**Background**

A service company sets up and maintains handling cells in research laboratories and builds its own equipment. Its clients study two-handed work at a table, such as opening, pouring and sorting. It needs a stationary dual-arm torso robot: an upper body with a moving waist, two arms with grippers, and a head with sensors. It will build 20 a year.

**Goals**

- Carry 3 kg in each hand with both arms stretched out, wherever the waist stands.
- Reach at least 700 mm from shoulder to tool face.
- Bring both shoulders at least 250 mm forward together, over the table.
- Let the elbow move round an obstacle while the hand keeps its place and angle.
- Return to a taught point within 1 mm at the fingertips.
- Grip boxes and bottles up to 100 mm wide, with at least 100 N at each finger.
- See the table and each grasp in depth, scan the room in front, and pick up speech.
- Let one technician change a gripper on site without opening the arm.

**Constraints**

- The stand's top is 420 x 350 mm. It has two rows of eight M8 threads, 302 mm apart, at a pitch of 35 mm.
- The head stays within 850 mm above the stand, because shelves hang over many tables.
- Two people lift the robot: 50 kg at most.
- Supply: 48 V DC, from which the robot may draw 1,200 W.
- Tool face: ISO 9409-1-50-4-M6.
- If power fails, the arms hold their load. One failed contact must not keep the motors live after a stop. A person caught by an arm can be freed with the motor supply off.
- The robot works in dry rooms, inside a guarded cell.
- Parts and assembly should cost about 45,000 euros per robot.

The designer's answer:

## What a full lean with full hands asks

The worst case is both arms level and stretched, the torso leaning fully forward, and 3 kg held 30 mm short of each fingertip. The load then sits 370 + 320 + 305 = 995 mm from the shoulder and gives 3 x 9.81 x 0.995 = 29 N m. The arm's own estimated weight brings this to 72 N m. The waist carries both arms (144 N m) plus about 114 N m from the lean, 258 N m in all.

## A waist that leans, not one that turns

A turning waist moves one shoulder forward and the other back. With the shoulders 240 mm off centre it can't bring both forward by 250. A leaning waist has its axis 127 mm above the stand and the shoulders 416 mm above that. At 50 degrees they move 416 x sin 50 = 319 mm. A turning joint of the same size below it would add 129 mm and lift the head from 749 to 878 mm, over the limit. The waist only leans.

Its joint module lies across the robot in a 12 mm cradle. A hub drives the right fork plate, and a pin in a 20 x 32 x 7 bearing carries the left one. Four 6 mm dowels on a 58 mm circle join hub and plate. At 450 N m each takes 450 / 0.029 / 4 = 3.9 kN, or 137 MPa in shear, even without friction under the screws. The dowels drawn are of unhardened steel (ISO 2338), which shears at about 240 MPa, and a collision at the reducer's limit of 890 N m would ask 271. Hardened ones (ISO 8734) must replace them.

## Seven axes and a straight elbow

Six axes fix the elbow once the hand is placed. A seventh lets it swing aside. The order is swing, lift, roll, elbow, roll, bend, roll. Links packed closely round their modules come to 370 and 320 mm, so the tool face is 814 mm from the shoulder.

An offset elbow could fold further and bring the wrist closer to the shoulder. The straight one stops at 125 degrees, with the wrist 322 mm away. I accept that, because a stretched straight arm keeps the load on its roll axes.

The upper arm's yoke runs into a tube of 93 mm with a 2 mm wall. Where its vents cut it, the section modulus is about 8,100 mm³, so 110 N m gives 14 MPa. Tripled by the notch at the vents, that is 42 of the 97 MPa or so that 6061-T6 bears in fatigue. Bearings on the far side of the lift, elbow and bend joints share the side load.

## Fifteen joints from one pattern

A planetary gearbox with 5 arcminutes of play at the shoulder moves the fingertips 1,025 x 0.00145 = 1.5 mm, which breaks the 1 mm goal. I choose strain-wave reducers with crossed roller output bearings. Complete bought joints would add a maker's margin fifteen times, so we build our own modules from bought reducers, frameless motors, brakes and encoders.

| Joint (module diameter) | Weight asks, N m | Motor x ratio, N m | Rated / peak, N m | Brake x ratio, N m |
|---|---|---|---|---|
| Waist (126) | 258 | 2.9 x 120 | 270 / 450 | 432 |
| A1, A2 (90) | 72 | 1.0 x 101 | 75 / 110 | 106 |
| A3, A4 (80) | 35 | 0.62 x 101 | 49 / 66 | 61 |
| A5, A6 (60) | 12 | 0.34 x 100 | 27 / 37 | 30 |

The rated values allow 20 to 26% for losses. A7 uses the 60 module too. At the A1 output, 110 N m on a 31 mm radius is 3.5 kN. Fourteen M3 screws at about 2 kN each, with friction of 0.15, hold 4.2 kN, and a dowel backs them up. At A3 and A5 to A7, with eight and six screws, friction falls just short of the peak torque and the dowel takes the rest, 0.1 kN at most.

## Fingers that stay parallel

A pivoting finger 112 mm long must swing 27 degrees to open its half of 100 mm, and the wedge between the two tends to push a box out. Two racks on one pinion keep the fingers parallel and centred, and open them to 120 mm. The pinion's pitch radius is 7.2 mm, so 1.7 N m gives 1.7 / 0.0072 / 2 = 118 N a finger. Each rack rides on its own 12 mm rail. A grip at the tips at peak torque puts 132 N x 0.135 m = 18 N m on the carriage, half its static limit.

## Leads through hollow joints

With all drivers in the chest, six motors beyond A1 need 18 phase wires. At 2.2 mm each they take 68 of the 117 mm² in the lined bore, before any encoder or camera lead. Each joint therefore has its own driver, and a six-wire lead of 4.5 mm runs from driver to driver. Between A2 and A3 only its signal wires go on, beside a second power feed. With that feed and the camera's lead, it fills 41 mm² of A1's bore. Leads pass through A1, A3 and A5 and in loops round A2 and A4. At A6 the joint lead leaves through the hollow pivot on the far side, and then hangs in a loop past A7.

## Stopping, holding and letting go

Two contactors in series feed the motors, each dropped by its own safety relay contact. The relay also cuts the brakes' supply, so they close by spring. A 3.3 ohm resistor takes 55.5² / 3.3 = 930 W of braking power, against an estimated 600 W. A key switch and three sunk buttons release one arm or the waist. With the supply dead they would lift no brake, so a 48 V battery of 2 Ah comes with each robot, is kept charged in the cell and takes the supply's place at the inlet. Its 96 Wh run the 240 W converter, which feeds the brakes, for over 20 minutes, while the open contactors keep the motors dead.

A helper can hold a sinking arm but not the torso, which presses with up to 258 / 0.416 = 620 N at the shoulders. Each torso plate, front and back, therefore ends in an eye 490 mm above the waist's axis, where a square pull of 258 / 0.49 = 527 N holds the torso. This bends the eye's root with 46 MPa and, levered over the roof plate's edge, pulls the three M4 screws there with 527 x 21 / 4 = 2.8 kN. A hand winch for 1 kN, also supplied, is hooked between the eye and the cell's frame before the waist is released, and can raise the torso too. Its full pull means 88 MPa, where 6061-T6 yields at about 240, and 5.3 kN. How much of this the middle screw takes, right under the eye, has to be worked out before release. Battery and winch aren't in the model.

Each gripper's brake still needs a release button. How its call reaches the gripper, whose lead has no wire to spare, has to be worked out. Neither these buttons nor the hard stops asked for below are in the model that follows yet, and all must be made before it is released for building.

## A head that doesn't move

A depth camera looks 35 degrees down at the table, below a lidar and a microphone bar, all on one rigid bracket. A pan and tilt neck would add two drives. A depth camera on each gripper sees the grasp instead.

## Making twenty a year

Castings and moulded covers need tools that 20 robots won't pay back.

| Pieces | Material | Process and what it asks |
|---|---|---|
| Base, uprights, cradle, window, fork, torso, roof and slope plates, decks, outer elbow plates, wrist ties | 6061-T6 | Laser-cut plate; posts of the window plates rolled, seats and holes machined |
| Shoulder brackets, elbow housings and covers, inner elbow plates, wrist beams, plates, barrels and forks, gripper housings, bodies, jaws | 6061-T6 | Milled; inside corners rounded for the cutter |
| Yokes, shoulder covers, forearms, roll housings, tool flanges, couplings | 6061-T6 | Turned, then milled or drilled |
| Shoulder mounts | 7075-T6 | Milled, module face cut on an angle plate |
| Module housings, bearing plates, caps, cable tubes, hub, pins, wrist covers | 7075-T6 | Turned; bearing seats concentric |
| Rotor shafts | 42CrMo4 | Turned, flats milled, journals ground |
| Pinions, racks | C45 | Pinions hobbed; racks milled |
| Shells, collars, bands, head and camera brackets, fingers, lids | PA12 | Sintered from powder |
| Electronics tray | 5052-H32 | Laser-cut and bent |
| Finger pads | Rubber | Laser-cut sheet |
| Driver and power boards | FR4 | Circuit boards |

Aluminium also keeps the weight down. The same plates in steel would weigh 2.9 times as much, and those above the waist load its motor.

## Building and servicing

Modules are built and zeroed on the bench, and dowels carry that zero into the links. The waist goes together first, then the torso, then each arm outward, with leads threaded before each flange closes. The brake has its own screws, so it holds while a joint's cap and driver are off.

The coupling stays on the tool flange. With the fingers shut, four M3 x 70 screws and the plugs free the gripper.

## Check against the brief

| Target | Verdict |
|---|---|
| 3 kg in each hand | To be tested: 258 of 270 N m at the waist, 72 of 75 at the shoulder. These margins are thin and rest on estimated weights, to which the hard stops asked for below still add, so both sums must be redone with weighed links |
| Reach 700 mm | Met: 814 mm |
| Shoulders 250 mm forward | Met: 319 mm |
| Elbow free to move | Met by the seventh axis |
| Repeat within 1 mm | To be tested |
| Grip width 100 mm | Met: 120 mm |
| Grip force 100 N | 118 N before rack friction; to be tested |
| Depth, scan, speech | Sensors fitted; their views are to be tested |
| Gripper change | Met with the fingers shut: four screws and plugs. Missed for a dead gripper whose fingers stand about 10 to 60 mm apart: they cover the screws until its brake has the release button asked for above |
| Stand | Met: 374 x 314 mm with sockets; 9 x 18 mm slots on the given pattern |
| Height 850 mm | Met: 749 mm upright, 750 mm at most while it leans |
| Mass 50 kg | 36 kg planned; the links add up to about 41. Both pass; to be weighed |
| 48 V, 1,200 W | To be tested. All motor feeds at rated torque and full speed would take 47 A. The supply gives 1,200 / 48 = 25 A, of which the converter can take 240 / 0.9 / 48 = 5.6 A at an assumed efficiency of 90%, so the controller keeps the sum of the motor feeds under 19 A |
| Tool face | Met: four M6 threads, a 31.5 mm recess, a 6 mm dowel and a rim of 63 mm, to which the 76 mm tool flange is turned down over its last 6 mm |
| Load held without power | To be tested: on the estimated weights, the brakes give at least 1.45 times the torque needed |
| One failed contact | To be tested: two contactors in series, each with its own relay contact |
| Freeing a person | Missed for the grippers, whose brakes stay shut until they have the buttons asked for above. To be tested for the arms and the waist: the buttons release them on the 48 V supply or the battery, but a released joint sinks slowly unless someone, or at the waist the winch, holds its weight. Whether the fingers can be pulled apart against their motor's gear, once its brake is lifted, is to be tested too |
| Dry, guarded room | Met; the waist and vents are open |
| 45,000 euros | Not costed; parts and assembly hours must be priced before any is built. Served by one joint pattern, laser-cut plates, printed covers and no joint torque sensors |

The decks and torso plates pass the fixed waist at 25 mm or more. On decks 188 mm wide the fork plates would run only 16 mm beside the uprights, and whoever teaches points works inside the guard. The decks are therefore 206 mm wide, which puts each fork plate 9 mm further out, at 25 mm. The extra width weighs 0.12 kg and adds 0.1 N m at the waist. The ranges of the arms and the waist are kept by the controller, without hard stops. Nothing then holds a released or runaway joint, so the waist, A1 and A2 need hard stops, whose strength has to be worked out. The slack in the lead loops is an estimate still to be tested at both ends of travel.

design.py (build123d, millimetres) builds the pieces and their assembly, and ends with product, the parts list, where each made piece names the folder of its shop programs. Its other words: bodies: what moves as one, the first standing still; joins: how the copies of a body hold; joints: a tree, each at 0 in the pose drawn; stops: copies that meet at the end of a range; couples: gears, screws, belts and cables; cables: drawn only; order: each copy with the way it comes from, and how far; show: about six seconds of the product at work; stands: false if it is held, hung or bolted down; mounted: what a wall, door or bench holds; yearly: how many are made in a year; spec: the ratings, loads, sizes and flows of such a product; drives: what moves each axis; tools: tool points with their payload; tolerances: datums, sizes and fits that matter, by piece. Part 1 of 4:

FILE: design.py
"""Dual-arm torso robot: a pitching waist, two arms of seven axes, two parallel grippers and a sensor head."""

import math
from collections import defaultdict
from contextlib import contextmanager
from dataclasses import dataclass

from build123d import *


# Axes. Each link's own frame has Z along the limb and Y along its bending axis, toward the module's output.
WAIST_Z = 127
SHOULDER_X, SHOULDER_Z, SHOULDER_TILT = 240, 543, 20
UPPER_ARM, FOREARM = 370, 320
A1_FACE, A2_FACE, A3_FACE, A4_FACE = -68, 56, 218, 46  # output faces, each in the frame of the link that holds the module
A5_FACE, A6_FACE, A7_FACE, WAIST_FACE = 170, 45, 115, -77
SIDES = {1: "left", -1: "right"}
POSE = {1: (33, 45, -110, -101, 33, -56, -5), -1: (21, -18, 51, 105, -54, 67, -1)}
OPENING = {1: 60, -1: 45}  # each finger from the middle
RANGES = ((-110, 210), (-100, 100), (-150, 150), (-125, 20), (-150, 150), (-90, 90), (-150, 150))  # the left arm's; the right is its mirror
# The elbow has no offset, so the forearm would meet the upper arm just past 125.
SPEEDS = (79, 79, 132, 132, 132, 206, 206)
WAIST_RANGE, WAIST_SPEED, PAYLOAD = 50, 40, 3

# Fasteners and fits
PITCH = {2: 0.4, 2.5: 0.45, 3: 0.5, 4: 0.7, 5: 0.8, 6: 1, 12: 1, 16: 1.5}
CLEAR = {2: 2.4, 2.5: 2.9, 3: 3.4, 4: 4.5, 5: 5.5, 6: 6.6}
HEAD = {2: 3.8, 2.5: 4.5, 3: 5.5, 4: 7, 5: 8.5, 6: 10}
COUNTERBORE = {2.5: 5, 3: 6, 4: 7.5, 5: 9.5, 6: 11}
SOCKET = {2: 1.5, 2.5: 2, 3: 2.5, 4: 3, 5: 4, 6: 5}
SUNK_HEAD = 2.24  # ISO 10642, times the thread
GLUE, SNUG, BEARING_TIGHT, LEAD_IN = 0.06, 0.02, 0.01, 0.5
FLOAT = 0.4  # lets the pin on the far side of a joint find its bearing's centre before its screws are tightened
SPIGOT, RECESS, DOWEL, DOWEL_HOLE, DOWEL_DEPTH = 2.5, 3, 3, 3.02, 4.2
POWER_WIRE, SIGNAL_LEAD, JOINT_LEAD = 2.2, 1.8, 4.5  # a wire of 1.5 mm2; four of AWG 28 (0.7 over the PTFE), which Pico-EZmate contacts take; two of the first with these four


@dataclass(frozen=True)
class Core:
    """What lies round the cable bore, shared by modules of several sizes"""
    name: str
    bore: float
    tube: float
    journal: float
    bearing: float  # outside of the rotor shaft's bearings
    post_circle: float
    board: float
    socket: float  # radius at which the leads leave the board
    signal: float  # angle of the signal sockets; the power sockets stand at 90 degrees

    end = property(lambda c: c.journal - 1)  # carries the wave generator and the brake disc
    nose = property(lambda c: c.journal - 2)  # runs in the seal of the flexspline's hub
    split = property(lambda c: c.journal + 5.5)  # between the encoder's two tracks


@dataclass(frozen=True)
class Module:
    """A strain-wave joint module. Its output face is z = 0 and its body runs toward -z."""
    d: float
    length: float
    gear: float  # length of the reducer with its crossed roller bearing
    flange: float
    body: float
    bolt: float
    bolt_circle: float
    bolts: int
    bolt_length: float
    tie_length: float  # the two screws that keep the reducer on the housing
    output: float
    output_width: float
    out_screw: float
    out_circle: float
    out_holes: int
    out_start: float
    recess: float
    dowel_radius: float
    spline: float  # pitch diameter of the flexspline
    spline_width: float
    stator: float
    rotor: float
    winding: float  # height of the winding's head at each end of the stack
    core: Core
    size: int  # the reducer's catalogue size
    ratio: int
    motor_torque: float
    rated: float
    peak: float
    momentary: float
    reducer_grams: float
    motor_grams: float
    brake: float
    brake_torque: float
    brake_grams: float

    mount = property(lambda m: m.gear + m.flange)
    pilot = property(lambda m: m.spline + 5)
    cup = property(lambda m: m.gear - 2 - m.output_width)
    wave_front = property(lambda m: m.gear - m.spline_width)
    wave_back = property(lambda m: m.gear - 1)
    seal_back = property(lambda m: m.gear - 0.5 + SEAL_WIDTH)
    bearing_front = property(lambda m: m.seal_back + 1)  # of the front bearing, which locates the rotor both ways
    bearing_back = property(lambda m: m.bearing_front + THIN_BEARING)
    stator_front = property(lambda m: m.gear + 9)
    stator_back = property(lambda m: m.housing_back - m.winding)
    housing_back = property(lambda m: m.plate_back - PLATE_FLANGE)
    plate_back = property(lambda m: m.length - CAP_LENGTH)
    shaft_back = property(lambda m: m.plate_back + SHAFT_END)
    board_front = property(lambda m: m.plate_back + BOARD_AT)
    board_back = property(lambda m: m.board_front + BOARD_T)
    cap_circle = property(lambda m: (m.body + m.stator) / 2)
    cap_screw = property(lambda m: 2.5 if m.d > 60 else 2)
    lead_radius = property(lambda m: m.stator / 2 - 3.6)  # behind the winding


BOARD_T, THIN_BEARING, SEAL_WIDTH, WASHER_T, FLAT_DEPTH, FLAT_PLAY, LINER_WALL = 1.6, 4, 3, 0.5, 0.5, 0.07, 0.4
CAP_LENGTH, CAP_FLOOR, CAP_WALL, CAP_SINK, PLATE_FLANGE, PLATE_LIP, WINDING_GAP = 24, 1.5, 2, 2, 3, 0.8, 0.7
EAR_START, EAR_T, EAR_W, GROOVE_W, GROOVE_DEPTH, CLIP_T, PLUG_H = 30, 2, 6, 1, 0.3, 0.8, 15
LOCK_GROOVE, LOCK_T, LOCK_RIM = 0.6, 0.58, 1  # the two rings that lock the front bearing, picked by thickness to leave 0.02 of play
DISC_HUB, RING_HUB, SHAFT_END, BRAKE_H, TARGET, ENCODER, BOARD_AT = 6, 7.3, 9, 10, (10.3, 11.1), (11.5, 12.5), 15.4  # from the bearing plate's back
BRAKE_LEAD_AT, ENCODER_LEAD_AT = 17, 32  # angles on the driver board
LARGE = Core("55", bore=13, tube=15, journal=20, bearing=27, post_circle=45, board=55, socket=23.5, signal=62)
SMALL = Core("39", bore=10, tube=12, journal=17, bearing=23, post_circle=33, board=39, socket=14.3, signal=43)
# With both arms stretched out under their payload, weight asks 258 N m of the waist, 72 of A1 and A2, 35 of A3 and A4, and 12 of A5 and A6.
# Rated torque is the motor's times the ratio, less 20 to 26% of losses, and within the reducer's limit for mean torque (281, 75, 49 and 27 N m).
# Peak torque, for the ramps, is within the reducer's limit for starting and stopping; momentary torque is its limit for a collision or an emergency stop.
# Through its gear each brake gives 432, 106, 61 and 30 N m: under the peak torque, and 1.45 times the weight's or more.
# The arms have flat, short-cup reducers. The waist has the long-cup high-torque type (the gear set of CSG-32-120, teeth 20 wide) in an aluminium case.
M126 = Module(126, 129, 62, 8, 98, 5, 112, 12, 50, 40, 98, 18, 5, 86, 12, 15, 50, 33, 81, 20, 85, 56, 5, LARGE, 32, 120, 2.9, 270, 450, 890, 2400, 670, 82, 3.6, 250)
M90 = Module(90, 86, 28, 6, 76, 3, 83, 8, 35, 25, 72, 12, 3, 62, 20, 0, 40, 25, 63, 7, 66, 42, 4, LARGE, 25, 101, 1.0, 75, 110, 184, 750, 330, 62, 1.05, 120)
M80 = Module(80, 79, 25, 6, 66, 3, 73, 8, 30, 25, 62, 11, 3, 54, 12, 15, 32, 21, 51, 6, 56, 35, 3, LARGE, 20, 101, 0.62, 49, 66, 120, 470, 200, 52, 0.6, 80)
M60 = Module(60, 72, 18, 5, 49, 2.5, 54.5, 6, 25, 16, 46, 8, 3, 39, 6, 30, 20, 19.5, 43, 5, 40, 26, 3, SMALL, 17, 100, 0.34, 27, 37, 71, 200, 110, 38, 0.3, 40)
MODULES = (M126, M90, M80, M60)
ARM_MODULES = (M90, M90, M80, M80, M60, M60, M60)

# Base and waist
BASE_W, BASE_D, BASE_Y, BASE_R, FRAME_T, FRAME_RIM, BASE_T = 374, 306, -23, 38, 20, 12, 6
SLOT_X, SLOT_PITCH, SLOTS, SLOT_L, SLOT_W, BOLT_GAP = 151, 35, 8, 18, 9, 19  # for M8 bolts into the stand
SPARE_HOLES, SPARE_PITCH, SPARE_Y = 5, 42, -132  # a row of M4 in front of the foot
FOOT_D, FOOT_T, FOOT_CIRCLE, TRUNK_HOLE = 210, 10, 190, (36, -30, 28)
BASE_TOP = FRAME_T + BASE_T
FOOT_TOP = BASE_TOP + FOOT_T
BOX_X, BOX_Y, UPRIGHT_T, WINDOW_T, CRADLE_T, CRADLE_Y = 78, 70, 10, 6, 12, 48
# Above the waist's axis all that stands still lies within BOX_Y of it, so deck and torso plates pass a finger's 25 away at every angle.
SILL_Z, POST_W, POST_ARC = 70, 9, 50
FORK_X, FORK_T, FORK_Y, FORK_R, HUB_NECK, HUB_CIRCLE = 103, 8, 74, 47, 72, 58  # the fork plates pass the uprights at 25 too
DECK_T, DECK_Y, DECK_Z = 8, 78, (222, 307)

# Chest and head
TORSO_T, CHEST_X, CHEST_TOP, CHEST_SHOULDER, CHEST_CROWN, CHEST_HIP = 5, 135, 604, 576, 75, 370
TORSO_Y = DECK_Y + TORSO_T
EYE_W, EYE_TOP, EYE_Z, EYE_D = 30, 629, 617, 12  # on each torso plate, for the winch that holds the torso while the waist is released
MOUNT_X, MOUNT_T, MOUNT_Z, MOUNT_BOSS_Z = 116, 10, (424, 556), 505
SHELL_OUTLINE = ((92, 321), (129, 372), (129, 584), (77, 606))
SHELL_CROWN = ((72, 368), (92, 384), (92, 564), (72, 574))
SHELL_WALL, SHELL_RIM, SHELL_DEPTH, PANEL = 2.5, 17, 29, (155, 162, 475, 3)
SHELL_BOSSES = [(x * s, z) for x, z in ((108, 398), (58, 584)) for s in (1, -1)]
STOP_AT, STOP_HOLE, STOP_RIBS = (0, 530), 22.3, 24  # 22 mm panel device
RELEASE_X, RELEASE_Z, RELEASE_D, WELL_D, WELL_DEPTH = (-51, -17, 17), 394, 12, 19, 8  # a sunk brake release button for each arm and for the waist
KEY_X, KEY_D, VENT_Z = 51, 16, 455  # the key switch that makes them live
BAR = (175, 14, 34)
BAR_AT, HEAD_CAMERA, HEAD_CAMERA_AT, HEAD_CAMERA_TILT = (0, 40, 731), (143, 33, 30), (0, -55, 678), 35
LIDAR_D, LIDAR_H, LIDAR_DOME, LIDAR_AT, LIDAR_TILT = 72, 28, 20, (0, -8, 727), 40
TRAY_T, TRAY_X, TRAY_Y, TRAY_TOP, TRAY_FOOT, TRAY_FOOT_X, TRAY_BEND = 2, 66, -66, 556, 34, 82, 2
TRAY_EAR_W, TRAY_EAR_ROOT, TRAY_EAR_TOP, TRAY_EAR_SLANT, TRAY_EAR_HOLE = 16, 560, 592, 45, 5  # two cranked ears tie the tray's top to the front torso plate
POWER_BOARD, POWER_BOARD_Z, POWER_HOLES, STANDOFF = (124, 88), 510, (114, 78), 8
POWER_SOCKETS = {"left shoulder": (-44, -37), "left arm": (-22, -37), "waist": (0, -37), "right arm": (22, -37), "right shoulder": (44, -37), "48 V in": (-28, 37), "24 V in": (17, 2),
                 "resistor": (55, -6), "safety relay": (-54, -4), "release buttons": (-54, 8), "bus interface": (-38, 2)}

# Arm
BRACKET_Y, BRACKET_BASE, BRACKET_R, BRACKET_X, WEB = 54, 8, 45, 41, 10
YOKE_R, YOKE_Y, YOKE_TUBE, YOKE_BORE, YOKE_CROTCH, YOKE_WINDOW, YOKE_WINDOW_Z = 47, 66, 93, 89, 86, 44, 80
YOKE_END, YOKE_SIGHT_Z = A3_FACE - M80.mount, 42
COVER_D, COVER_T, BAND_D, BAND_CIRCLE, BAND_FLOOR = 72, 4, 95, 87, 7
IDLER_PILOT, IDLER_CIRCLE, IDLER_BEARING, IDLER_GAP = 24, 34, (20, 32, 7), 2
ELBOW_BASE, ELBOW_END, ELBOW_X, ELBOW_Y, ELBOW_R, ELBOW_FLOOR = A3_FACE - UPPER_ARM, -42, 35, 44, 29, 7
SEAM_X, SEAM_Z, SEAM_DOWEL_Z = 31, (-128, -116, -104, -92), -110
PLATE_R, PLATE_T, PLATE_SINK, PLATE_END, OUTER_PLATE_T = 40, 16, 5, 128, 10
PLATE_ROWS, PLATE_SCREW_Z = 11, (90, 100, 110, 120)
FOREARM_D, FOREARM_START = 98, 82
BEAM_BASE, BEAM_D, BEAM_FLOOR, BARREL_R, BARREL_BACK, BARREL_Y = A5_FACE - FOREARM, 92, 6, 33, -32, (-44, 39)
CLUSTER = [(y * s, z) for y, z in ((36.5, -128), (36.5, -116), (30.5, -122)) for s in (1, -1)]
BARREL_SCREWS = ((7, -24), (-7, -24), (0, -13))
WRIST_DOWELS = [(y * s, z) for y, z in ((36.5, -122), (11, -16)) for s in (1, -1)]  # in the beam, then in the barrel
WRIST_PLATE_SLOPE, WRIST_PLATE_T, TIE_T = 6, 6, 3
FORK_BASE, FORK_BASE_T, CHEEK_T, IDLE_CHEEK_T, WRIST_BEARING = 55, 7, 7, 5, (20, 27, 4)
PLUG, WRIST_PLUG_AT, BARREL_PLUG_AT, HAND_PLUG_AT = (6, 16, 16), (60, 9, -101), (21, 54, -62), (0, 52, 130)
FOREARM_PLUG_AT, FORK_PLUG_AT, BULLET, BULLETS_AT = (0, -14.3, 84), (-44, -48, 42), (3.6, 18), (-2.2, 0, 65)
CAMERA_PLUG, CAMERA_PLUG_AT = (6.4, 22), (50, -10, -106)
ROLL_D, ROLL_BORE, ROLL_END, ROLL_CIRCLE = 76, 71, 105, 66
TOOL_FACE, TOOL_RIM, TOOL_STEP, TOOL_CIRCLE, TOOL_RECESS, TOOL_DEPTH = 124, 63, 6, 50, 31.5, 6.2  # ISO 9409-1-50-4-M6

# Gripper
COUPLING_D, COUPLING_END, GRIP_X, GRIP_Y, GRIP_TOP, GRIP_WALL, GRIP_PILOT = 68, 133, 39, 60, 190, 5, 21
GRIP_HOUSING, GRIP_FLOOR, GRIP_MOTOR_D, GRIP_MOTOR_L = (31, 33), 3, 53, 50
# A grip at the finger tips puts 18 N m on a carriage at peak torque, half of its static limit.
RAIL_X, RAIL_L, RAIL_PITCH, CARRIAGE_L, CARRIAGE_AT, CARRIAGE_H = 22.5, 110, 25, 45.4, -27.5, 13  # MGN12H
RAIL_W, RAIL_H, RAIL_SEAT, RAIL_EDGE, CARRIAGE_W, CARRIAGE_HOLES = 12, 8, 3.5, (96, 2), 27, (20, 20)
RACK_MODULE, PINION_TEETH, BACKLASH, RACK_T, RACK_Y, RACK_GAPS = 0.8, 18, 0.1, 5, (-68, 16), 27
PINION_R = RACK_MODULE * PINION_TEETH / 2
RACK_Z = GRIP_TOP + GRIP_WALL + CARRIAGE_H
GRIP_END, LID_T, JAW_Z, FINGER_Z, FINGER_TIP, FINGER_HEEL, PAD_T, STROKE = 213.5, 1.5, 215.5, 223, 335, 22, 1.5, 60
RACK_BACK, RACK_TAIL, JAW_X, JAW_SINK, FINGER_SINK, COUPLING_PORT, COUPLING_BORE, LEAD_WAY = 30, 14, (13, 29.5), 5, 4.2, 5.5, 22, 6
COUPLING_SINK, LEAD_TURN = (12, 5), 20  # room for the heads of the tool screws, and the slant of the lead's two grooves
WRIST_CAMERA, WRIST_CAMERA_X, CAMERA_BRACKET_T = (30, 107, 29), 55, 6

X, Y, Z = Vector(1, 0, 0), Vector(0, 1, 0), Vector(0, 0, 1)
UP, DOWN = (Align.CENTER, Align.CENTER, Align.MIN), (Align.CENTER, Align.CENTER, Align.MAX)
CUT = Mode.SUBTRACT


def slip(d):
    """The diameter of a pilot that slides into a bore of d, whatever the two sizes scatter."""
    return d - (0.06 if d <= 30 else 0.08 if d <= 50 else 0.1)


def eased(face, corners):
    """Rounds the corners (x, y, radius) of a face, and chamfers those whose third number is negative."""
    for x, y, size in (c for c in corners if len(c) > 2):
        vertex = [face.vertices().sort_by_distance((x, y, 0))[0]]
        face = face.fillet_2d(size, vertex) if size > 0 else face.chamfer_2d(-size, -size, vertex)
    return face if face.normal_at().Z > 0 else -face


def outline(*corners):
    return eased(Face(Wire.make_polygon([(*c[:2], 0) for c in corners])), corners)


def both_sides(*corners):
    return [*corners, *((-c[0], *c[1:]) for c in reversed(corners) if c[0])]


def lug(radius, *corners):
    """A round end about the origin, with tangents to a symmetric outline of which the right half is given."""
    x, y = corners[0][:2]
    way = math.copysign(1, y)
    angle = math.atan2(y, x) - way * math.acos(radius / math.hypot(x, y))
    touch = (radius * math.cos(angle), radius * math.sin(angle))
    points = [(*c[:2], 0) for c in both_sides(touch, *corners)]
    edges = [Edge.make_line(a, b) for a, b in zip(points, points[1:])]
    return eased(Face(Wire([*edges, Edge.make_three_point_arc(points[-1], (0, -way * radius, 0), points[0])])), both_sides(*corners))


def across(x):
    """A sketch plane with (y, z), which extrudes toward +x."""
    return Plane.YZ.offset(x)


def facing(y):
    """A sketch plane with (x, z), which extrudes toward -y."""
    return Plane.XZ.offset(-y)


def level(z):
    return Plane.XY.offset(z)


def pad(plane, face, amount, mode=Mode.ADD):
    extrude(plane * face, amount, dir=plane.z_dir, mode=mode)


def spin(section, mode=Mode.ADD):
    """Revolves a section drawn in (radius, z)."""
    revolve(Plane.XZ * section, Axis.Z, mode=mode)


def window(u0, u1, v0, v1, radius=0):
    return outline(*((u, v, radius) if radius else (u, v) for u, v in ((u0, v0), (u1, v0), (u1, v1), (u0, v1))))


def spots(way, points):
    """Places for holes and screws; their Z points out of the work, toward the screw's head."""
    return [Plane(origin=p, z_dir=way).location for p in points]


def circle(diameter, count, start=0, at=Location()):
    return [at * Rot(0, 0, start + 360 / count * k) * Pos(diameter / 2, 0, 0) for k in range(count)]


def lifted(places, height):
    return [p * Pos(0, 0, height) for p in places]


def turned_over(places):
    return [p * Rot(180, 0, 0) for p in places]


HOLES = []  # (kind, place, diameter, depth) of each hole that has been cut, for the machine programs


def hole(places, d, depth, kind=None):
    HOLES.extend((kind, place, d, depth) for place in places if kind)
    with Locations(*places):
        Cylinder(d / 2, depth, align=DOWN, mode=CUT)


def drill(places, d, depth):
    hole(places, d, depth, "drill")


def reamer_pilot(d):
    return round(d - 0.22, 1)


def ream(places, d, depth):
    hole(places, d, depth, "ream")
    hole(places, reamer_pilot(d), depth + 0.6)


def tap(places, d, depth, through=False):
    hole(places, d, depth, "tap through" if through else "tap")
    if not through:
        hole(places, d - PITCH[d], depth + 3 * PITCH[d])


def counterbore(places, d, depth, through):
    drill(places, COUNTERBORE[d], depth)
    drill(places, CLEAR[d], through)


def sunk_diameter(d):
    return round(SUNK_HEAD * d + 0.1, 1)


def countersink(places, d, through):
    top = sunk_diameter(d) / 2
    HOLES.extend(("countersink", place, d, through) for place in places)
    hole(places, CLEAR[d], through)
    with Locations(*places):
        Cone(CLEAR[d] / 2, top, top - CLEAR[d] / 2, align=DOWN, mode=CUT)


def seat(place, d, depth):
    """A bore that fits, with its lead-in."""
    hole([place], d, depth, "seat")
    with Locations(place):
        Cone(d / 2, d / 2 + LEAD_IN, LEAD_IN, align=DOWN, mode=CUT)


def spigot(place, d, height=SPIGOT):
    """A pilot that stands out along the place's Z, with its lead-in and its play."""
    r = slip(d) / 2
    with Locations(place):
        Cylinder(r, height - LEAD_IN, align=UP)
    with Locations(place * Pos(0, 0, height - LEAD_IN)):
        Cone(r, r - LEAD_IN, LEAD_IN, align=UP)


# Where the modules' output faces lie, in the frames of their links, and the screw patterns that pieces share
ALONG_Y = Rot(-90, 0, 0)
WAIST_AT = Pos(WAIST_FACE, 0, WAIST_Z) * Rot(0, -90, 0)
A1_AT, A3_AT, A5_AT, A7_AT = (Pos(0, 0, z) for z in (A1_FACE, A3_FACE, A5_FACE, A7_FACE))
A2_AT, A4_AT, A6_AT = (Pos(0, y, 0) * ALONG_Y for y in (A2_FACE, A4_FACE, A6_FACE))
ELBOW_AT, BEAM_AT = Pos(0, 0, ELBOW_BASE), Pos(0, 0, BEAM_BASE)


def shoulder_frame(side):
    out = Vector(side * math.cos(math.radians(SHOULDER_TILT)), 0, math.sin(math.radians(SHOULDER_TILT)))
    return Plane((side * SHOULDER_X, 0, SHOULDER_Z), (-Y).cross(out), out).location


def mounting(m, at=Location()):
    return circle(m.bolt_circle, m.bolts, 180 / m.bolts, at * Pos(0, 0, -m.mount))


def output(m, at=Location(), used=None):
    places = circle(m.out_circle, m.out_holes, m.out_start, at)
    return [places[k] for k in used] if used else places


def output_dowel(m, at=Location()):
    return [at * Pos(m.dowel_radius, 0, 0)]


def housing_dowel(m, at=Location()):
    return circle(m.bolt_circle, 1, 360 / m.bolts, at * Pos(0, 0, -m.mount))


def module_holes(m, at, depth, through=True):
    """The tapped holes and the dowel hole by which a link holds a module."""
    tap(mounting(m, at), m.bolt, depth if through else 2.5 * m.bolt + 0.3, through)
    ream(housing_dowel(m, at), DOWEL_HOLE, DOWEL_DEPTH)


def module_seat(m, at, depth, through=True):
    seat(at * Pos(0, 0, -m.mount), m.body, depth)
    module_holes(m, at, depth, through)


def output_foot(m, at, thickness, used=None):
    """The pilot, dowel hole and screw holes by which a link sits on a module's output."""
    spigot(at * Rot(180, 0, 0), m.recess)
    drill(lifted(output(m, at, used), thickness), CLEAR[m.out_screw], thickness)
    ream(turned_over(output_dowel(m, at)), DOWEL_HOLE, DOWEL_DEPTH)


def bearing_seat(place, size):
    seat(place, size[1] - BEARING_TIGHT, size[2])


def idler_seat(y):
    place = spots(-Y, [(0, y, 0)])[0]
    bearing_seat(place, IDLER_BEARING)
    drill([place], IDLER_BEARING[1] - 3, WEB + 1)


def idler_hole(place, thickness):
    seat(place, IDLER_PILOT, thickness)
    tap(circle(IDLER_CIRCLE, 4, 45, place), 3, thickness, through=True)


BRACKET_SCREWS, ELBOW_SCREWS = (0, 4, 5, 6, *range(10, 20)), (2, 3, 6, 7, 8, 9, 10, 11)
FRAME_SCREWS = spots(Z, [(x * s, BASE_Y + y * t, BASE_TOP) for x, y in ((BASE_W / 2 - 10, 70), (60, BASE_D / 2 - 10)) for s in (1, -1) for t in (1, -1)])
FOOT_SCREWS = [p for start in (27, 63) for p in circle(FOOT_CIRCLE, 4, start, Pos(0, 0, FOOT_TOP))]  # a driver passes the uprights
CRADLE_X = WAIST_FACE + M126.mount
CRADLE_SCREWS = spots(-Z, [(CRADLE_X + CRADLE_T / 2, y, FOOT_TOP) for y in (-40, -24, 24, 40)])
UPRIGHT_SCREWS = {s: spots(-Z, [(s * (BOX_X - UPRIGHT_T / 2), y, FOOT_TOP) for y in (-40, 0, 40)]) for s in (1, -1)}
CRADLE_DOWELS = spots(-Z, [(CRADLE_X + CRADLE_T / 2, y, FOOT_TOP) for y in (-32, 32)])
UPRIGHT_DOWELS = spots(-Z, [(BOX_X - UPRIGHT_T / 2, y, FOOT_TOP) for y in (-28, 28)])  # with the cradle's they line up the waist's two bearings
FOOT_SINK, WINDOW_SCREW_Z = 5.2, (52, 102)
FORK_SCREWS = [(y, z + DECK_T / 2) for z in DECK_Z for y in (-54, 0, 54)]
# Dowels carry the waist's torque from the hub through the fork plates, the decks' corners and the torso plates to the shoulder mounts
FORK_DOWELS = [(y, z + DECK_T / 2) for z in DECK_Z for y in (-64, -44, 44, 64)]
DECK_DOWELS = [(x, z + DECK_T / 2) for z in DECK_Z for x in (-83, -72, 72, 83)]
MOUNT_DOWELS = [(MOUNT_X + MOUNT_T / 2, z) for z in (462, 518)]
DECK_SCREW_X = (-60, 0, 60)
TORSO_DECK_SCREWS = [(x, z + DECK_T / 2) for z in DECK_Z for x in DECK_SCREW_X if x or z == DECK_Z[1]]
MOUNT_SCREWS = [(MOUNT_X + MOUNT_T / 2, z) for z in (434, 490, 546)]
COLLAR_SCREWS = spots(X, [(CHEST_X, y, z) for y in (-68, 68) for z in (450, 530)])
ROOF_T, GROMMET, LIDAR_LEAD_Y = 8, 12, -20
ROOF_SCREW_X, SLOPE_SCREW_X = (-40, 0, 40), (-16, 16)  # the roof's middle screw sits under the eye
SLOPE_AT = Pos((CHEST_X + CHEST_CROWN) / 2, 0, (CHEST_TOP + CHEST_SHOULDER) / 2) * Rot(0, math.degrees(math.atan2(CHEST_TOP - CHEST_SHOULDER, CHEST_X - CHEST_CROWN)), 0)
HEAD_SCREWS = spots(-Z, [(x, y, CHEST_TOP) for x in (-38, 38) for y in (-50, 30)])
HEAD_CAMERA_PLACE = Pos(HEAD_CAMERA_AT) * Rot(90 + HEAD_CAMERA_TILT, 0, 0)
LIDAR_PLACE = Pos(LIDAR_AT) * Rot(180 - LIDAR_TILT, 0, 0)
HEAD_CAMERA_SCREWS = spots(-Z, [(x, 0, 0) for x in (-47.5, 47.5)])
LIDAR_SCREWS = spots(-Z, [(x, y, 0) for x in (-15, 15) for y in (-14, 6)])
BAR_SCREWS = spots(Y, [(x, 0, -7) for x in (-15, 15)])
TRAY_SCREWS = spots(Z, [(x, TRAY_Y + TRAY_FOOT - 10, DECK_Z[1] + DECK_T) for x in (6 - TRAY_FOOT_X, TRAY_FOOT_X - 6)])  # a driver passes all that the tray carries
POWER_POSTS = [(0, 0), *((x * POWER_HOLES[0] / 2, y * POWER_HOLES[1] / 2) for x in (1, -1) for y in (1, -1))]
# Bought switchgear: sizes, and the middle of each foot
SWITCHGEAR = {"Converter": (66, 76, 62), "Breaker": (44, 50, 66), "Contactor": (50, 40, 50), "Safety relay": (23, 100, 80), "Bus interface": (46, 70, 22), "Braking resistor": (40, 120, 20)}
ON_DECK = (("Converter", (-50, -30)), ("Breaker", (38, -42)), ("Contactor", (45, 50)), ("Contactor", (-45, 50)))
ON_TRAY = (("Safety relay", (-46, 405)), ("Bus interface", (-7, 420)), ("Braking resistor", (45, 395)))
SEAM_SCREWS = spots(Y, [(s * SEAM_X, 0, z) for s in (1, -1) for z in SEAM_Z])
SEAM_DOWELS = spots(Y, [(s * SEAM_X, 0, SEAM_DOWEL_Z) for s in (1, -1)])
INNER_PLATE_SCREWS = spots(Y, [(s * PLATE_ROWS, A4_FACE, z) for s in (1, -1) for z in PLATE_SCREW_Z])
INNER_PLATE_DOWELS = spots(Y, [(0, A4_FACE, z) for z in PLATE_SCREW_Z[::3]])
OUTER_PLATE_SCREWS = spots(-Y, [(s * PLATE_ROWS, -A4_FACE, z) for s in (1, -1) for z in PLATE_SCREW_Z[::3]])
BAND_SCREWS = circle(BAND_CIRCLE, 4, 0, Pos(0, 0, YOKE_END))
WRIST_IDLE_AT = Pos(0, BARREL_Y[0] - 0.5, 0) * Rot(90, 0, 0)
ROLL_SCREWS = circle(ROLL_CIRCLE, 4, 45, Pos(0, 0, A7_FACE - M60.mount))
TOOL_SCREWS = circle(TOOL_CIRCLE, 4, 45, Pos(0, 0, TOOL_FACE))
TOOL_DOWEL = [Pos(-TOOL_CIRCLE / 2, 0, TOOL_FACE)]
GRIP_SCREW_Y = 30
GRIP_SCREWS, GRIP_BOLTS = (spots(Z, [(s * x, t * GRIP_SCREW_Y, GRIP_TOP) for s in (1, -1) for t in (1, -1)]) for x in (9.5, 3))  # the bolts hold the whole gripper to its coupling, and pass between the racks
LEAD_GROOVE = {1: Rot(0, 0, 180 - LEAD_TURN), -1: Rot(0, 0, LEAD_TURN)}  # each along its own +y
GRIP_MOTOR_SCREWS = spots(Z, [(x, y, GRIP_TOP) for x in (-4.5, 4.5) for y in (-21, 21)])
LID_SCREWS = spots(Z, [(0, y, GRIP_TOP + GRIP_WALL) for y in (-50, 50)])
RAIL_SCREWS = spots(Z, [(RAIL_X, RAIL_PITCH * k, GRIP_TOP + GRIP_WALL) for k in range(-2, 3)])
CARRIAGE_SCREWS = spots(Z, [(RAIL_X + s * CARRIAGE_HOLES[0] / 2, CARRIAGE_AT + t * CARRIAGE_HOLES[1] / 2, RACK_Z) for s in (1, -1) for t in (1, -1)])
JAW_SCREWS = spots(Z, [(x, 7, RACK_Z + RACK_T) for x in (17, 24.5)])
FINGER_SCREWS = spots(-Z, [(x, 6.5, FINGER_Z) for x in (-8.5, 0, 8.5)])
BRACKET_TO_BODY = spots(-Z, [(4, y, GRIP_TOP) for y in (-44, 44)])
WRIST_CAMERA_SCREWS = spots(-Z, [(WRIST_CAMERA_X, y, GRIP_TOP) for y in (-22.5, 22.5)])


# ---------------------------------------------------------------- joint modules

def ring(inside, outside, z0, z1, mode=Mode.ADD):
    spin(window(inside / 2, outside / 2, z0, z1), mode)


def ties(m, z):
    return circle(m.bolt_circle, 2, 0, Pos(0, 0, z))


def cap_screws(m, z):
    return circle(m.cap_circle, 3, 0, Pos(0, 0, z))


def brake_screws(m, z):
    return circle(m.cap_circle, 3, EAR_START, Pos(0, 0, z))


def posts(core, z):
    return circle(core.post_circle, 3, 0, Pos(0, 0, z))


def flats(core, z0, z1, play=0, mode=CUT):
    """The two flats that key the wave generator, the brake's hub and the motor's encoder ring to the rotor shaft. All three are bonded on with a retaining compound
    that a puller can part, so none has lash. At 3 MPa the waist's bonds alone bear 10 N m at the brake (3.6) and 32 at the wave generator (4.8)."""
    for turn in (0, 180):
        pad(level(z0), Rot(0, 0, turn) * window(core.end / 2 - FLAT_DEPTH + play, core.end / 2 + 0.2, -4, 4), z1 - z0, mode)


def winding_room(m):
    """The recesses in the housing and the bearing plate for the winding's two heads."""
    reach = m.winding + WINDING_GAP
    ring(m.core.bearing + 2.6, m.stator - 3.2, -m.stator_back - reach, -m.stator_front + reach, CUT)


def housing_section(m):
    c, front = m.core, -m.gear
    seal, stator, body, bearing = c.journal / 2 + 3, m.stator / 2, slip(m.body) / 2, (c.bearing - BEARING_TIGHT) / 2
    return outline((seal, front + 1.5, -0.3), (slip(m.pilot) / 2, front + 1.5, -0.3), (slip(m.pilot) / 2, front), (m.d / 2, front, -0.3), (m.d / 2, -m.mount, -0.3),
                   (body, -m.mount), (body, -m.housing_back, -LEAD_IN), (stator, -m.housing_back, -LEAD_IN), (stator, -m.stator_front), (bearing, -m.stator_front, -0.3),
                   (bearing, -m.bearing_front), (c.bearing / 2 - 1, -m.bearing_front), (c.bearing / 2 - 1, -m.seal_back), (seal, -m.seal_back))


def housing_groove(m):
    """(z, width, root diameter) for the ring behind the front bearing, which takes the wave generator's rearward thrust."""
    return -m.bearing_back - LOCK_GROOVE, LOCK_GROOVE, m.core.bearing + 2 * GROOVE_DEPTH


def make_housing(m):
    z, width, root = housing_groove(m)
    with BuildPart() as part:
        spin(housing_section(m))
        ring(m.core.journal, root, z, z + width, CUT)
        winding_room(m)
        drill(lifted(mounting(m), m.flange), CLEAR[m.bolt], m.flange)
        tap(ties(m, -m.gear), m.bolt, m.flange, through=True)
        ream(lifted(housing_dowel(m), m.flange), DOWEL_HOLE, m.flange + 0.5)
        tap(turned_over(cap_screws(m, -m.housing_back) + brake_screws(m, -m.housing_back)), m.cap_screw, 6.5)
    return part.part


def shaft_section(m, stock=0):
    """stock: what the lathe leaves on the journals and the nose for grinding."""
    c, front, neck, collar, back = m.core, -m.output_width - 0.4, -m.wave_front + 1.6, -m.bearing_back, -m.stator_back - 0.5
    bore, nose, end, journal = c.tube / 2 + 0.3, c.nose / 2 + stock, (c.end - SNUG) / 2, (c.journal + BEARING_TIGHT) / 2 + stock
    return outline((bore, front), (nose, front, -0.4), (nose, neck), (end, neck, -0.15), (end, -m.wave_back), (journal, -m.wave_back, -0.2), (journal, collar), (c.journal / 2 + 1.2, collar),
                   (c.journal / 2 + 1.2, -m.stator_front - 0.5), (c.journal / 2 + 0.8, -m.stator_front - 0.5), (c.journal / 2 + 0.8, back), (journal, back), (journal, -m.plate_back, -0.2), (end, -m.plate_back),
                   (end, -m.shaft_back, -0.2), (bore, -m.shaft_back))


def shaft_grooves(m):
    """(z, width, root diameter) for the rings at the wave generator, the encoder ring and the front bearing."""
    ends = (-m.wave_front - 0.1, -m.plate_back - RING_HUB + 0.1 - GROOVE_W)
    return [*((z, GROOVE_W, m.core.end - 2 * GROOVE_DEPTH) for z in ends), (-m.bearing_front, LOCK_GROOVE, m.core.journal - 2 * GROOVE_DEPTH)]


def make_rotor_shaft(m):
    c = m.core
    with BuildPart() as part:
        spin(shaft_section(m))
        for z, width, root in shaft_grooves(m):
            ring(root, c.bearing, z, z + width, CUT)
        flats(c, -m.wave_back + 0.5, -m.wave_front + 1.6)
        flats(c, -m.shaft_back, -m.plate_back - 0.5)
    return part.part


def bearing_plate_section(m):
    """Its pilot is snug in the stator's bore and keeps the rotor's two bearings in line. The lip on its back centres the brake."""
    c, front, lip = m.core, -m.stator_back - 0.5, slip(m.core.bearing) / 2
    floor, pilot = front - THIN_BEARING - WASHER_T, (m.stator - SNUG) / 2
    return outline((c.bearing / 2, front, -0.3), (pilot, front, -LEAD_IN), (pilot, -m.housing_back), (m.body / 2 - 0.1, -m.housing_back), (m.body / 2 - 0.1, -m.plate_back),
                   (lip, -m.plate_back), (lip, -m.plate_back - PLATE_LIP, -0.3), (c.bearing / 2 - 1.5, -m.plate_back - PLATE_LIP), (c.bearing / 2 - 1.5, floor), (c.bearing / 2, floor))


def make_bearing_plate(m):
    with BuildPart() as part:
        spin(bearing_plate_section(m))
        winding_room(m)
        drill(cap_screws(m, -m.housing_back) + brake_screws(m, -m.housing_back), CLEAR[m.cap_screw], PLATE_FLANGE)
        drill([Pos(-m.lead_radius, 0, -m.housing_back - WINDING_GAP)], 3, PLATE_FLANGE - WINDING_GAP)  # motor leads
    return part.part


def cap_section(m):
    c, back = m.core, -m.length
    bearing, floor = (c.tube + 6 - BEARING_TIGHT) / 2, back + 1 + THIN_BEARING
    return outline((m.stator / 2, -m.plate_back, -0.3), (m.body / 2 - 0.1, -m.plate_back), (m.body / 2 - 0.1, back, -0.3), (bearing - 1, back), (bearing - 1, back + 1), (bearing, back + 1),
                   (bearing, floor, -0.3), (bearing + 1.2, floor), (bearing + 1.2, back + CAP_FLOOR), (m.stator / 2, back + CAP_FLOOR))


def cap_window(m):
    """The opening over a power socket and the signal socket beside it."""
    c, hub = m.core, m.core.tube / 2 + 5.2
    beside = lambda x, y: tuple((Rot(0, 0, c.signal - 90) * Pos(x, y)).position)[:2]
    return outline((-6.5, hub, 2.1), (hub * math.tan(math.radians(90 - c.signal) / 2), hub), (*beside(4.2, hub), 2.1), beside(4.2, m.body), (-6.5, m.body))


def make_cap(m):
    scallop = m.body / 2 - CAP_WALL - 3.5
    lug_angle = math.degrees(6 / scallop)
    with BuildPart() as part:
        spin(cap_section(m))
        with BuildSketch(level(-m.plate_back)):  # the wall is thick only at the screws
            with PolarLocations(0, 3):
                SlotArc(Edge.make_circle(scallop, start_angle=lug_angle, end_angle=120 - lug_angle), 7)
        extrude(amount=CAP_FLOOR - CAP_LENGTH, mode=CUT)
        for k in range(3):  # notches for the brake's ears and for the heads of its own screws
            pad(level(-m.plate_back), Rot(0, 0, EAR_START + 120 * k) * window(m.stator / 2 - 2, m.body, -EAR_W / 2 - 0.5, EAR_W / 2 + 0.5), -EAR_T - 3, CUT)
            pad(level(-m.length), Rot(0, 0, 120 * k) * window(m.stator / 2 - 1.5, m.body, -2.6, 2.6, 2.2), CAP_SINK, CUT)
        drill(cap_screws(m, -m.plate_back), CLEAR[m.cap_screw], CAP_LENGTH - CAP_SINK)
        for plane in (level(-m.length), Plane((0, 0, -m.board_back), X, -Z)):
            pad(plane, cap_window(m), m.length - m.board_back, CUT)
    return part.part


def tube_section(m):
    c, top = m.core, -RECESS
    r = (c.tube - SNUG) / 2
    return outline((c.bore / 2, top, -0.3), (c.tube / 2 + 1.5, top), (c.tube / 2 + 1.5, top - 1), (r, top - 1), (r, -m.length + 1, -0.2), (c.bore / 2, -m.length + 1, -0.3))


def make_cable_tube(m):
    with BuildPart() as part:
        spin(tube_section(m))
    return part.part


def make_driver_board(core):
    with BuildPart() as part:
        with BuildSketch():
            Circle(core.board / 2)
            Circle(core.tube / 2 + 0.5, mode=CUT)
            with PolarLocations(core.post_circle / 2, 3):
                Circle(1.1, mode=CUT)
        extrude(amount=BOARD_T)
    return part.part


def roller_path(m, gap):
    r, z, v = m.output / 2 + gap, -m.output_width / 2 - 0.5, 1.2
    return [(r, z + v), (r + v, z), (r, z - v)]


def make_output_ring(m):
    """The inner ring of the crossed roller bearing, which is the output flange."""
    r = (m.core.tube + GLUE) / 2
    with BuildPart() as part:
        spin(outline((m.recess / 2, 0, -0.3), (m.output / 2, 0), *roller_path(m, 0), (m.output / 2, -m.output_width), (r, -m.output_width), (r, -RECESS - 1), (r + 1.7, -RECESS - 1), (r + 1.7, -RECESS), (m.recess / 2, -RECESS)))
        drill(output(m), m.out_screw, m.output_width - 0.5)
        drill(output_dowel(m), DOWEL, 4)
    return part.part


def bolt_head_z(m):
    return -m.mount - 2 * m.bolt + m.bolt_length


def tie_head_z(m):
    return -m.mount + 0.5 + m.tie_length


def make_roller_ring(m):
    """The outer ring of the crossed roller bearing."""
    r, back = m.output / 2 + 0.05, -m.gear + m.spline_width
    with BuildPart() as part:
        spin(outline((r, -1), (m.d / 2, -1), (m.d / 2, back), (r, back), *reversed(roller_path(m, 0.05))))
        for places, head in ((lifted(mounting(m), m.mount), bolt_head_z(m)), (ties(m, 0), tie_head_z(m))):
            drill(places, CLEAR[m.bolt], m.gear)
            drill(places, HEAD[m.bolt] + 0.4, -head)
    return part.part


def make_circular_spline(m):
    with BuildPart() as part:
        ring(m.spline + 0.1, m.d, -m.gear, -m.gear + m.spline_width)
        ring(m.spline, m.pilot, -m.gear, -m.gear + 1.7, CUT)
        drill(lifted(mounting(m), m.mount) + ties(m, 0), CLEAR[m.bolt], m.gear)
    return part.part


def make_flexspline(m):
    """Its hub takes the seal that shuts the grease off from the rotor shaft's bore."""
    r, top, mouth, seal = m.spline / 2, -m.output_width, -m.gear + 2, m.core.nose / 2 + 3
    with BuildPart() as part:
        spin(outline((seal, top), (r, top), (r, mouth), (r - 0.6, mouth), (r - 0.6, top - 1), (seal + 2, top - 1), (seal + 2, top - SEAL_WIDTH), (seal, top - SEAL_WIDTH)))
    return part.part


def make_wave_generator(m):
    c = m.core
    with BuildPart() as part:
        ring(c.end, m.spline - 1.3, -m.gear + 2, -m.wave_front)
        ring(c.end, c.journal + 3, -m.wave_back, -m.gear + 2)
        flats(c, -m.wave_back + 0.7, -m.wave_front, FLAT_PLAY, Mode.ADD)
    return part.part


def make_stator(m):
    with BuildPart() as part:
        ring(m.rotor + 0.8, m.stator - GLUE, -m.stator_back, -m.stator_front)
        ring(m.rotor + 2, m.stator - 4.6, -m.stator_back - m.winding, -m.stator_front + m.winding)
    return part.part


def make_rotor(m):
    with BuildPart() as part:
        ring(m.core.journal + 1.6 + GLUE, m.rotor, -m.stator_back + 0.5, -m.stator_front - 0.5)
    return part.part


def brake_posts(core):
    return turned_over(posts(core, -ENCODER[0]))


def make_brake(m):
    """Magnet, springs and pressure plate, with three ears for its screws and three posts for the encoder and the driver. Here and in the next four pieces z = 0 is the bearing plate's back."""
    c = m.core
    with BuildPart() as part:
        ring(c.journal + 3.4, m.brake, -BRAKE_H, 0)
        ring(c.journal, c.bearing, -1, 0, CUT)
        ring(c.journal, c.post_circle - 4.6, -2.3, -1, CUT)
        ring(c.journal, c.journal + 9, -BRAKE_H, -DISC_HUB + 0.3, CUT)  # the motor's encoder ring turns here
        for k in range(3):
            pad(level(0), Rot(0, 0, EAR_START + 120 * k) * window(m.brake / 2 - 2, m.body / 2 - 0.3, -EAR_W / 2, EAR_W / 2, 1), -EAR_T)
        with Locations(*posts(c, -BRAKE_H)):
            Cylinder(2, ENCODER[0] - BRAKE_H, align=DOWN)
        drill(brake_screws(m, 0), CLEAR[m.cap_screw], EAR_T)
        drill(brake_posts(c), 2, 6)
        pad(level(0), window(-m.body, -m.lead_radius + 1.6, -2, 2, 1.5), -BRAKE_H, CUT)  # motor leads
    return part.part


def make_brake_disc(core):
    with BuildPart() as part:
        ring(core.end, core.journal + 2.4, -DISC_HUB, 0)
        ring(core.journal, core.post_circle - 5.4, -2.2, -1.1)
        flats(core, -DISC_HUB, -0.7, FLAT_PLAY, Mode.ADD)
    return part.part


def make_motor_encoder_ring(core):
    with BuildPart() as part:
        ring(core.end, core.journal + 8.2, -RING_HUB, -DISC_HUB)
        ring(core.split + 0.6, core.journal + 8.2, -TARGET[0], -RING_HUB)
        ring(core.split + 0.6, core.journal + 11, -TARGET[1], -TARGET[0])
        flats(core, -RING_HUB, -DISC_HUB, FLAT_PLAY, Mode.ADD)
    return part.part


RING_WALL = 2.2


def ring_screw(core):
    return spots(X, [(core.tube / 2 + RING_WALL, 0, -(TARGET[1] + BOARD_AT) / 2)])


def make_output_encoder_ring(core):
    with BuildPart() as part:
        ring(core.tube, core.split - 0.6, -TARGET[1], -TARGET[0])
        ring(core.tube, core.tube + 2 * RING_WALL, -BOARD_AT + 0.4, -TARGET[1])
        drill(ring_screw(core), 2, RING_WALL + 0.5)
    return part.part


def make_encoder_stator(core):
    """The coils that read both rings, with three spacers for the driver board."""
    with BuildPart() as part:
        ring(core.tube + 2 * RING_WALL + 0.8, core.journal + 12, -ENCODER[1], -ENCODER[0])
        for k in range(3):
            pad(level(-ENCODER[0]), Rot(0, 0, 120 * k) * window(core.journal / 2 + 4, core.post_circle / 2 + 2.5, -2.5, 2.5, 1), ENCODER[0] - ENCODER[1])
        with Locations(*posts(core, -ENCODER[1])):
            Cylinder(2, BOARD_AT - ENCODER[1], align=DOWN)
        drill(posts(core, -ENCODER[0]), CLEAR[2], BOARD_AT)
    return part.part


def make_ring(inside, outside, width):
    """A ring of a ball bearing, a shaft seal or a wave washer."""
    with BuildPart() as part:
        ring(inside, outside, 0, width)
    return part.part


def make_liner(m, proud):
    """Lines a cable tube from behind the cap to above the floor of the next link."""
    with BuildPart() as part:
        ring(m.core.bore - 2 * LINER_WALL, m.core.bore + 0.1, -m.length - 2, proud)
    return part.part


def make_grommet(hole_d, wall):
    """z = 0 is the face of the wall."""
    r = hole_d / 2
    with BuildPart() as part:
        spin(outline((r - 2, 1.5, 1), (r + 2, 1.5, 1), (r + 2, 0), (r + 0.1, 0), (r + 0.1, -wall), (r + 0.8, -wall), (r - 0.5, -wall - 2), (r - 2, -wall - 2)))
    return part.part


def make_inner_ring(bore, outside, width):
    with BuildPart() as part:
        ring(bore, bore + 0.32 * (outside - bore), 0, width)
        ring(bore + 0.32 * (outside - bore) - 0.7, outside, width / 2 - 0.6, width / 2 + 0.6, CUT)
    return part.part


def make_outer_ring(bore, outside, width):
    """With its balls and shields."""
    with BuildPart() as part:
        ring(bore + 0.68 * (outside - bore), outside, 0, width)
        ring(bore + 0.32 * (outside - bore) + 0.1, outside, 0.3, width - 0.3)
        ring(bore + 0.32 * (outside - bore) - 0.6, outside, width / 2 - 0.55, width / 2 + 0.55)
    return part.part


def make_screw(standard, d, length):
    r, tip = d / 2, 0.1 * d
    head, top = {"ISO4762": ([(r, 0), (HEAD[d] / 2, 0), (HEAD[d] / 2, d, -tip), (0, d)], d),
                 "ISO7380": ([(r, 0), (0.95 * d, 0), (0.95 * d, 0.1 * d), (0.8 * d, 0.32 * d), (0.45 * d, 0.55 * d), (0, 0.55 * d)], 0.55 * d),
                 "ISO10642": ([(r, -0.62 * d), (SUNK_HEAD * r, 0), (0, 0)], 0)}[standard]
    with BuildPart() as part:
        spin(outline((0, -length), (r, -length, -tip), *head))
        with BuildSketch(level(top)):
            RegularPolygon(SOCKET[d] / 2 * (1 if standard == "ISO4762" else 0.8), 6, major_radius=False)
        extrude(amount=-0.45 * d, mode=CUT)
    return part.part


def make_dowel(d, length):
    with BuildPart() as part:
        spin(outline((0, 0), (d / 2, 0, -0.3), (d / 2, length, -0.3), (0, length)))
    return part.part


def make_insert(d, length):
    with BuildPart() as part:
        ring(d, d + 1, -length, 0)
    return part.part


# ---------------------------------------------------------------- base and waist

def base_outline(inset, radius):
    return window(-BASE_W / 2 + inset, BASE_W / 2 - inset, BASE_Y - BASE_D / 2 + inset, BASE_Y + BASE_D / 2 - inset, radius)


INLET, STOP_SOCKET = spots(Y, [(x, BASE_Y + BASE_D / 2 - 4, FRAME_T / 2) for x in (36, 6)])
FRONT_PORTS = spots(-Y, [(x, BASE_Y - BASE_D / 2 + 4, FRAME_T / 2) for x in (-10, 0, 10)])


def make_base_frame():
    with BuildPart() as part:
        with BuildSketch():
            add(base_outline(4, BASE_R - 4))
            with Locations((0, BASE_Y)):  # ribs carry the plate on both sides of each bolt
                RectangleRounded(2 * SLOT_X - 14, (SLOTS - 1) * SLOT_PITCH, 2, mode=CUT)
                RectangleRounded(224, BASE_D - 8 - 2 * FRAME_RIM, 4, mode=CUT)
                with GridLocations(0, SLOT_PITCH, 1, SLOTS):
                    RectangleRounded(BASE_W - 10 - 2 * FRAME_RIM, BOLT_GAP, 8, mode=CUT)
            with Locations(*[(x, BASE_Y + y * (BASE_D / 2 + 1)) for x in (-131, 131) for y in (1, -1)]):
                Circle(9, mode=CUT)
        extrude(amount=FRAME_T)
        tap(lifted(FRAME_SCREWS, -BASE_T), 5, 11.5)
        tap([INLET], 16, FRAME_RIM, through=True)  # M16 x 1.5
        tap([STOP_SOCKET], 12, FRAME_RIM, through=True)  # M12 x 1
        drill(FRONT_PORTS, 8.5, FRAME_RIM)  # the slot for spare leads is three drilled holes
    return part.part


def make_base_plate():
    with BuildPart() as part:
        with BuildSketch(level(FRAME_T)):
            add(base_outline(0, BASE_R))
            with Locations((0, BASE_Y)), GridLocations(2 * SLOT_X, SLOT_PITCH, 2, SLOTS):
                SlotOverall(SLOT_L, SLOT_W, mode=CUT)
            Circle(FOOT_CIRCLE / 2 - 9, mode=CUT)
        extrude(amount=BASE_T)
        countersink(FRAME_SCREWS, 5, BASE_T)
        tap(lifted(FOOT_SCREWS, -FOOT_T), 5, BASE_T, through=True)
        tap([Pos(SPARE_PITCH * (k - SPARE_HOLES // 2), SPARE_Y, BASE_TOP) for k in range(SPARE_HOLES)], 4, BASE_T, through=True)
    return part.part

def make_foot():
    x, y, d = TRUNK_HOLE
    with BuildPart() as part:
        with BuildSketch(level(BASE_TOP)):
            Circle(FOOT_D / 2)
            with Locations((x, y)):
                Circle(d / 2, mode=CUT)
            add(window(-58, -36, -44, 44, 8), mode=CUT)
            add(window(34, 58, -4, 44, 8), mode=CUT)
        extrude(amount=FOOT_T)
        countersink(FOOT_SCREWS, 5, FOOT_T)
        countersink(lifted(UPRIGHT_SCREWS[-1], FOOT_T), 5, FOOT_T)
        counterbore(lifted(CRADLE_SCREWS + UPRIGHT_SCREWS[1], FOOT_T), 5, FOOT_SINK, FOOT_T)
        ream(lifted(CRADLE_DOWELS + UPRIGHT_DOWELS, FOOT_T), 4.02, FOOT_T + 0.5)
    return part.part


def make_upright(side):
    """The left one carries the waist's idler bearing."""
    outer = side * BOX_X
    axle = spots(side * X, [(outer, 0, WAIST_Z)])[0]
    with BuildPart() as part:
        with BuildSketch(across(outer)):
            with Locations((0, WAIST_Z)):
                add(lug(BOX_Y, (BOX_Y, FOOT_TOP - WAIST_Z)))
                if side < 0:
                    Circle(M126.d / 2 + 1, mode=CUT)
                else:
                    for opening in ((-54, 54, FOOT_TOP + 18 - WAIST_Z, -28), (-58, -26, -16, 28), (26, 58, -16, 28), (-34, 34, 34, 54)):
                        add(window(*opening, 8), mode=CUT)
        extrude(amount=-side * UPRIGHT_T)
        if side > 0:
            bearing_seat(axle, IDLER_BEARING)
            drill([axle], IDLER_BEARING[1] - 3, UPRIGHT_T)
            ream(UPRIGHT_DOWELS, 4.02, 8.2)
        tap(UPRIGHT_SCREWS[side], 5, 12.7)
        drill(window_screws(side), CLEAR[3], UPRIGHT_T)
    return part.part


def window_screws(side):
    return spots(side * X, [(side * BOX_X, y * (BOX_Y - WINDOW_T / 2), z) for y in (1, -1) for z in WINDOW_SCREW_Z])


def window_outline(top):
    half = BOX_X - UPRIGHT_T
    return outline(*both_sides((half, FOOT_TOP), (half, top), (half - POST_W, top), (half - POST_W, SILL_Z, 6)))


def make_window_plate():
    """A sill with two posts, whose ends are rolled to follow the uprights."""
    half = BOX_X - UPRIGHT_T
    with BuildPart() as part:
        pad(facing(-BOX_Y + WINDOW_T), window_outline(WAIST_Z), WINDOW_T)
        with BuildSketch(level(WAIST_Z)), Locations((0, WINDOW_T / 2 - BOX_Y)), GridLocations(2 * half - POST_W, 0, 2, 1):
            Rectangle(POST_W, WINDOW_T)
        revolve(axis=Axis((0, 0, WAIST_Z), -X), revolution_arc=POST_ARC)
        for side in SIDES:
            tap(lifted(window_screws(side)[2:], -UPRIGHT_T), 3, 5)
    return part.part


def make_cradle():
    """Holds the waist module."""
    with BuildPart() as part:
        pad(across(CRADLE_X), Pos(0, WAIST_Z) * lug(M126.d / 2, (CRADLE_Y, FOOT_TOP - WAIST_Z)), CRADLE_T)
        module_seat(M126, WAIST_AT, CRADLE_T)
        tap(CRADLE_SCREWS, 5, 12.7)
        ream(CRADLE_DOWELS, 4.02, 8.2)
    return part.part


HUB_LENGTH, HUB_FLANGE = FORK_X + WAIST_FACE, 6


def hub_section():
    """From the waist module's output to the right fork plate"""
    pilot, nose = slip(M126.recess) / 2, slip(IDLER_PILOT) / 2
    return outline((23, -SPIGOT), (pilot, -SPIGOT, -LEAD_IN), (pilot, 0), (M126.output / 2, 0, -LEAD_IN), (M126.output / 2, HUB_FLANGE, -LEAD_IN), (HUB_NECK / 2, HUB_FLANGE, 2),
                   (HUB_NECK / 2, HUB_LENGTH, -LEAD_IN), (nose, HUB_LENGTH), (nose, HUB_LENGTH + 4, -LEAD_IN), (8, HUB_LENGTH + 4), (8, HUB_LENGTH - 4), (23, HUB_LENGTH - 4))


def make_waist_hub():
    with BuildPart() as part:
        spin(hub_section())
        drill(lifted(output(M126), HUB_FLANGE), CLEAR[M126.out_screw], HUB_FLANGE)
        ream(turned_over(output_dowel(M126)), DOWEL_HOLE, DOWEL_DEPTH)
        tap(circle(HUB_CIRCLE, 8, 22.5, Pos(0, 0, HUB_LENGTH)), 6, 14)
        ream(circle(HUB_CIRCLE, 4, 45, Pos(0, 0, HUB_LENGTH)), 6.02, 8.2)
    return part.part


def pin_section(reach):
    """z = 0 is the underside of the flange."""
    pilot, journal, end = (IDLER_PILOT - FLOAT) / 2, (IDLER_BEARING[0] - SNUG) / 2, -reach - IDLER_BEARING[2]
    return outline((7, 3, -LEAD_IN), (21, 3, -LEAD_IN), (21, 0), (pilot, 0), (pilot, 0.5 - reach, -0.3), (journal, 0.5 - reach), (journal, end, -LEAD_IN), (7, end, -LEAD_IN))


WAIST_PIN_REACH, IDLER_PIN_REACH = FORK_X + FORK_T - BOX_X, OUTER_PLATE_T + IDLER_GAP


def make_pin(reach):
    with BuildPart() as part:
        spin(pin_section(reach))
        drill(circle(IDLER_CIRCLE, 4, 45, Pos(0, 0, 3)), CLEAR[3], 3)
    return part.part


FORK_AXLE = Pos(FORK_X + FORK_T, 0, WAIST_Z) * Rot(0, 90, 0)


def make_fork_plate():
    with BuildPart() as part:
        with BuildSketch(across(FORK_X)):
            with Locations((0, WAIST_Z)):
                add(lug(FORK_R, (FORK_Y, DECK_Z[0] - WAIST_Z - 10), (FORK_Y, DECK_Z[1] + DECK_T - WAIST_Z)))
            add(window(-57, 57, DECK_Z[0] + 14, DECK_Z[1] - 5, 12), mode=CUT)
            add(outline(*both_sides((32, WAIST_Z + 46, 10), (56, DECK_Z[0] - 8, 10))), mode=CUT)
        extrude(amount=FORK_T)
        idler_hole(FORK_AXLE, FORK_T)
        drill(circle(HUB_CIRCLE, 8, 22.5, FORK_AXLE), CLEAR[6], FORK_T)
        ream(circle(HUB_CIRCLE, 4, 45, FORK_AXLE), 6.02, FORK_T + 0.5)
        ream(spots(X, [(FORK_X + FORK_T, y, z) for y, z in FORK_DOWELS]), 4.02, FORK_T + 0.5)
        drill(spots(X, [(FORK_X + FORK_T, y, z) for y, z in FORK_SCREWS]), CLEAR[4], FORK_T)
    return part.part


def feet(size, at=Location()):
    """The two tapped holes under a piece of switchgear."""
    return [at * p for p in spots(-Z, [(0, s * (size[1] / 2 - 8), 0) for s in (1, -1)])]
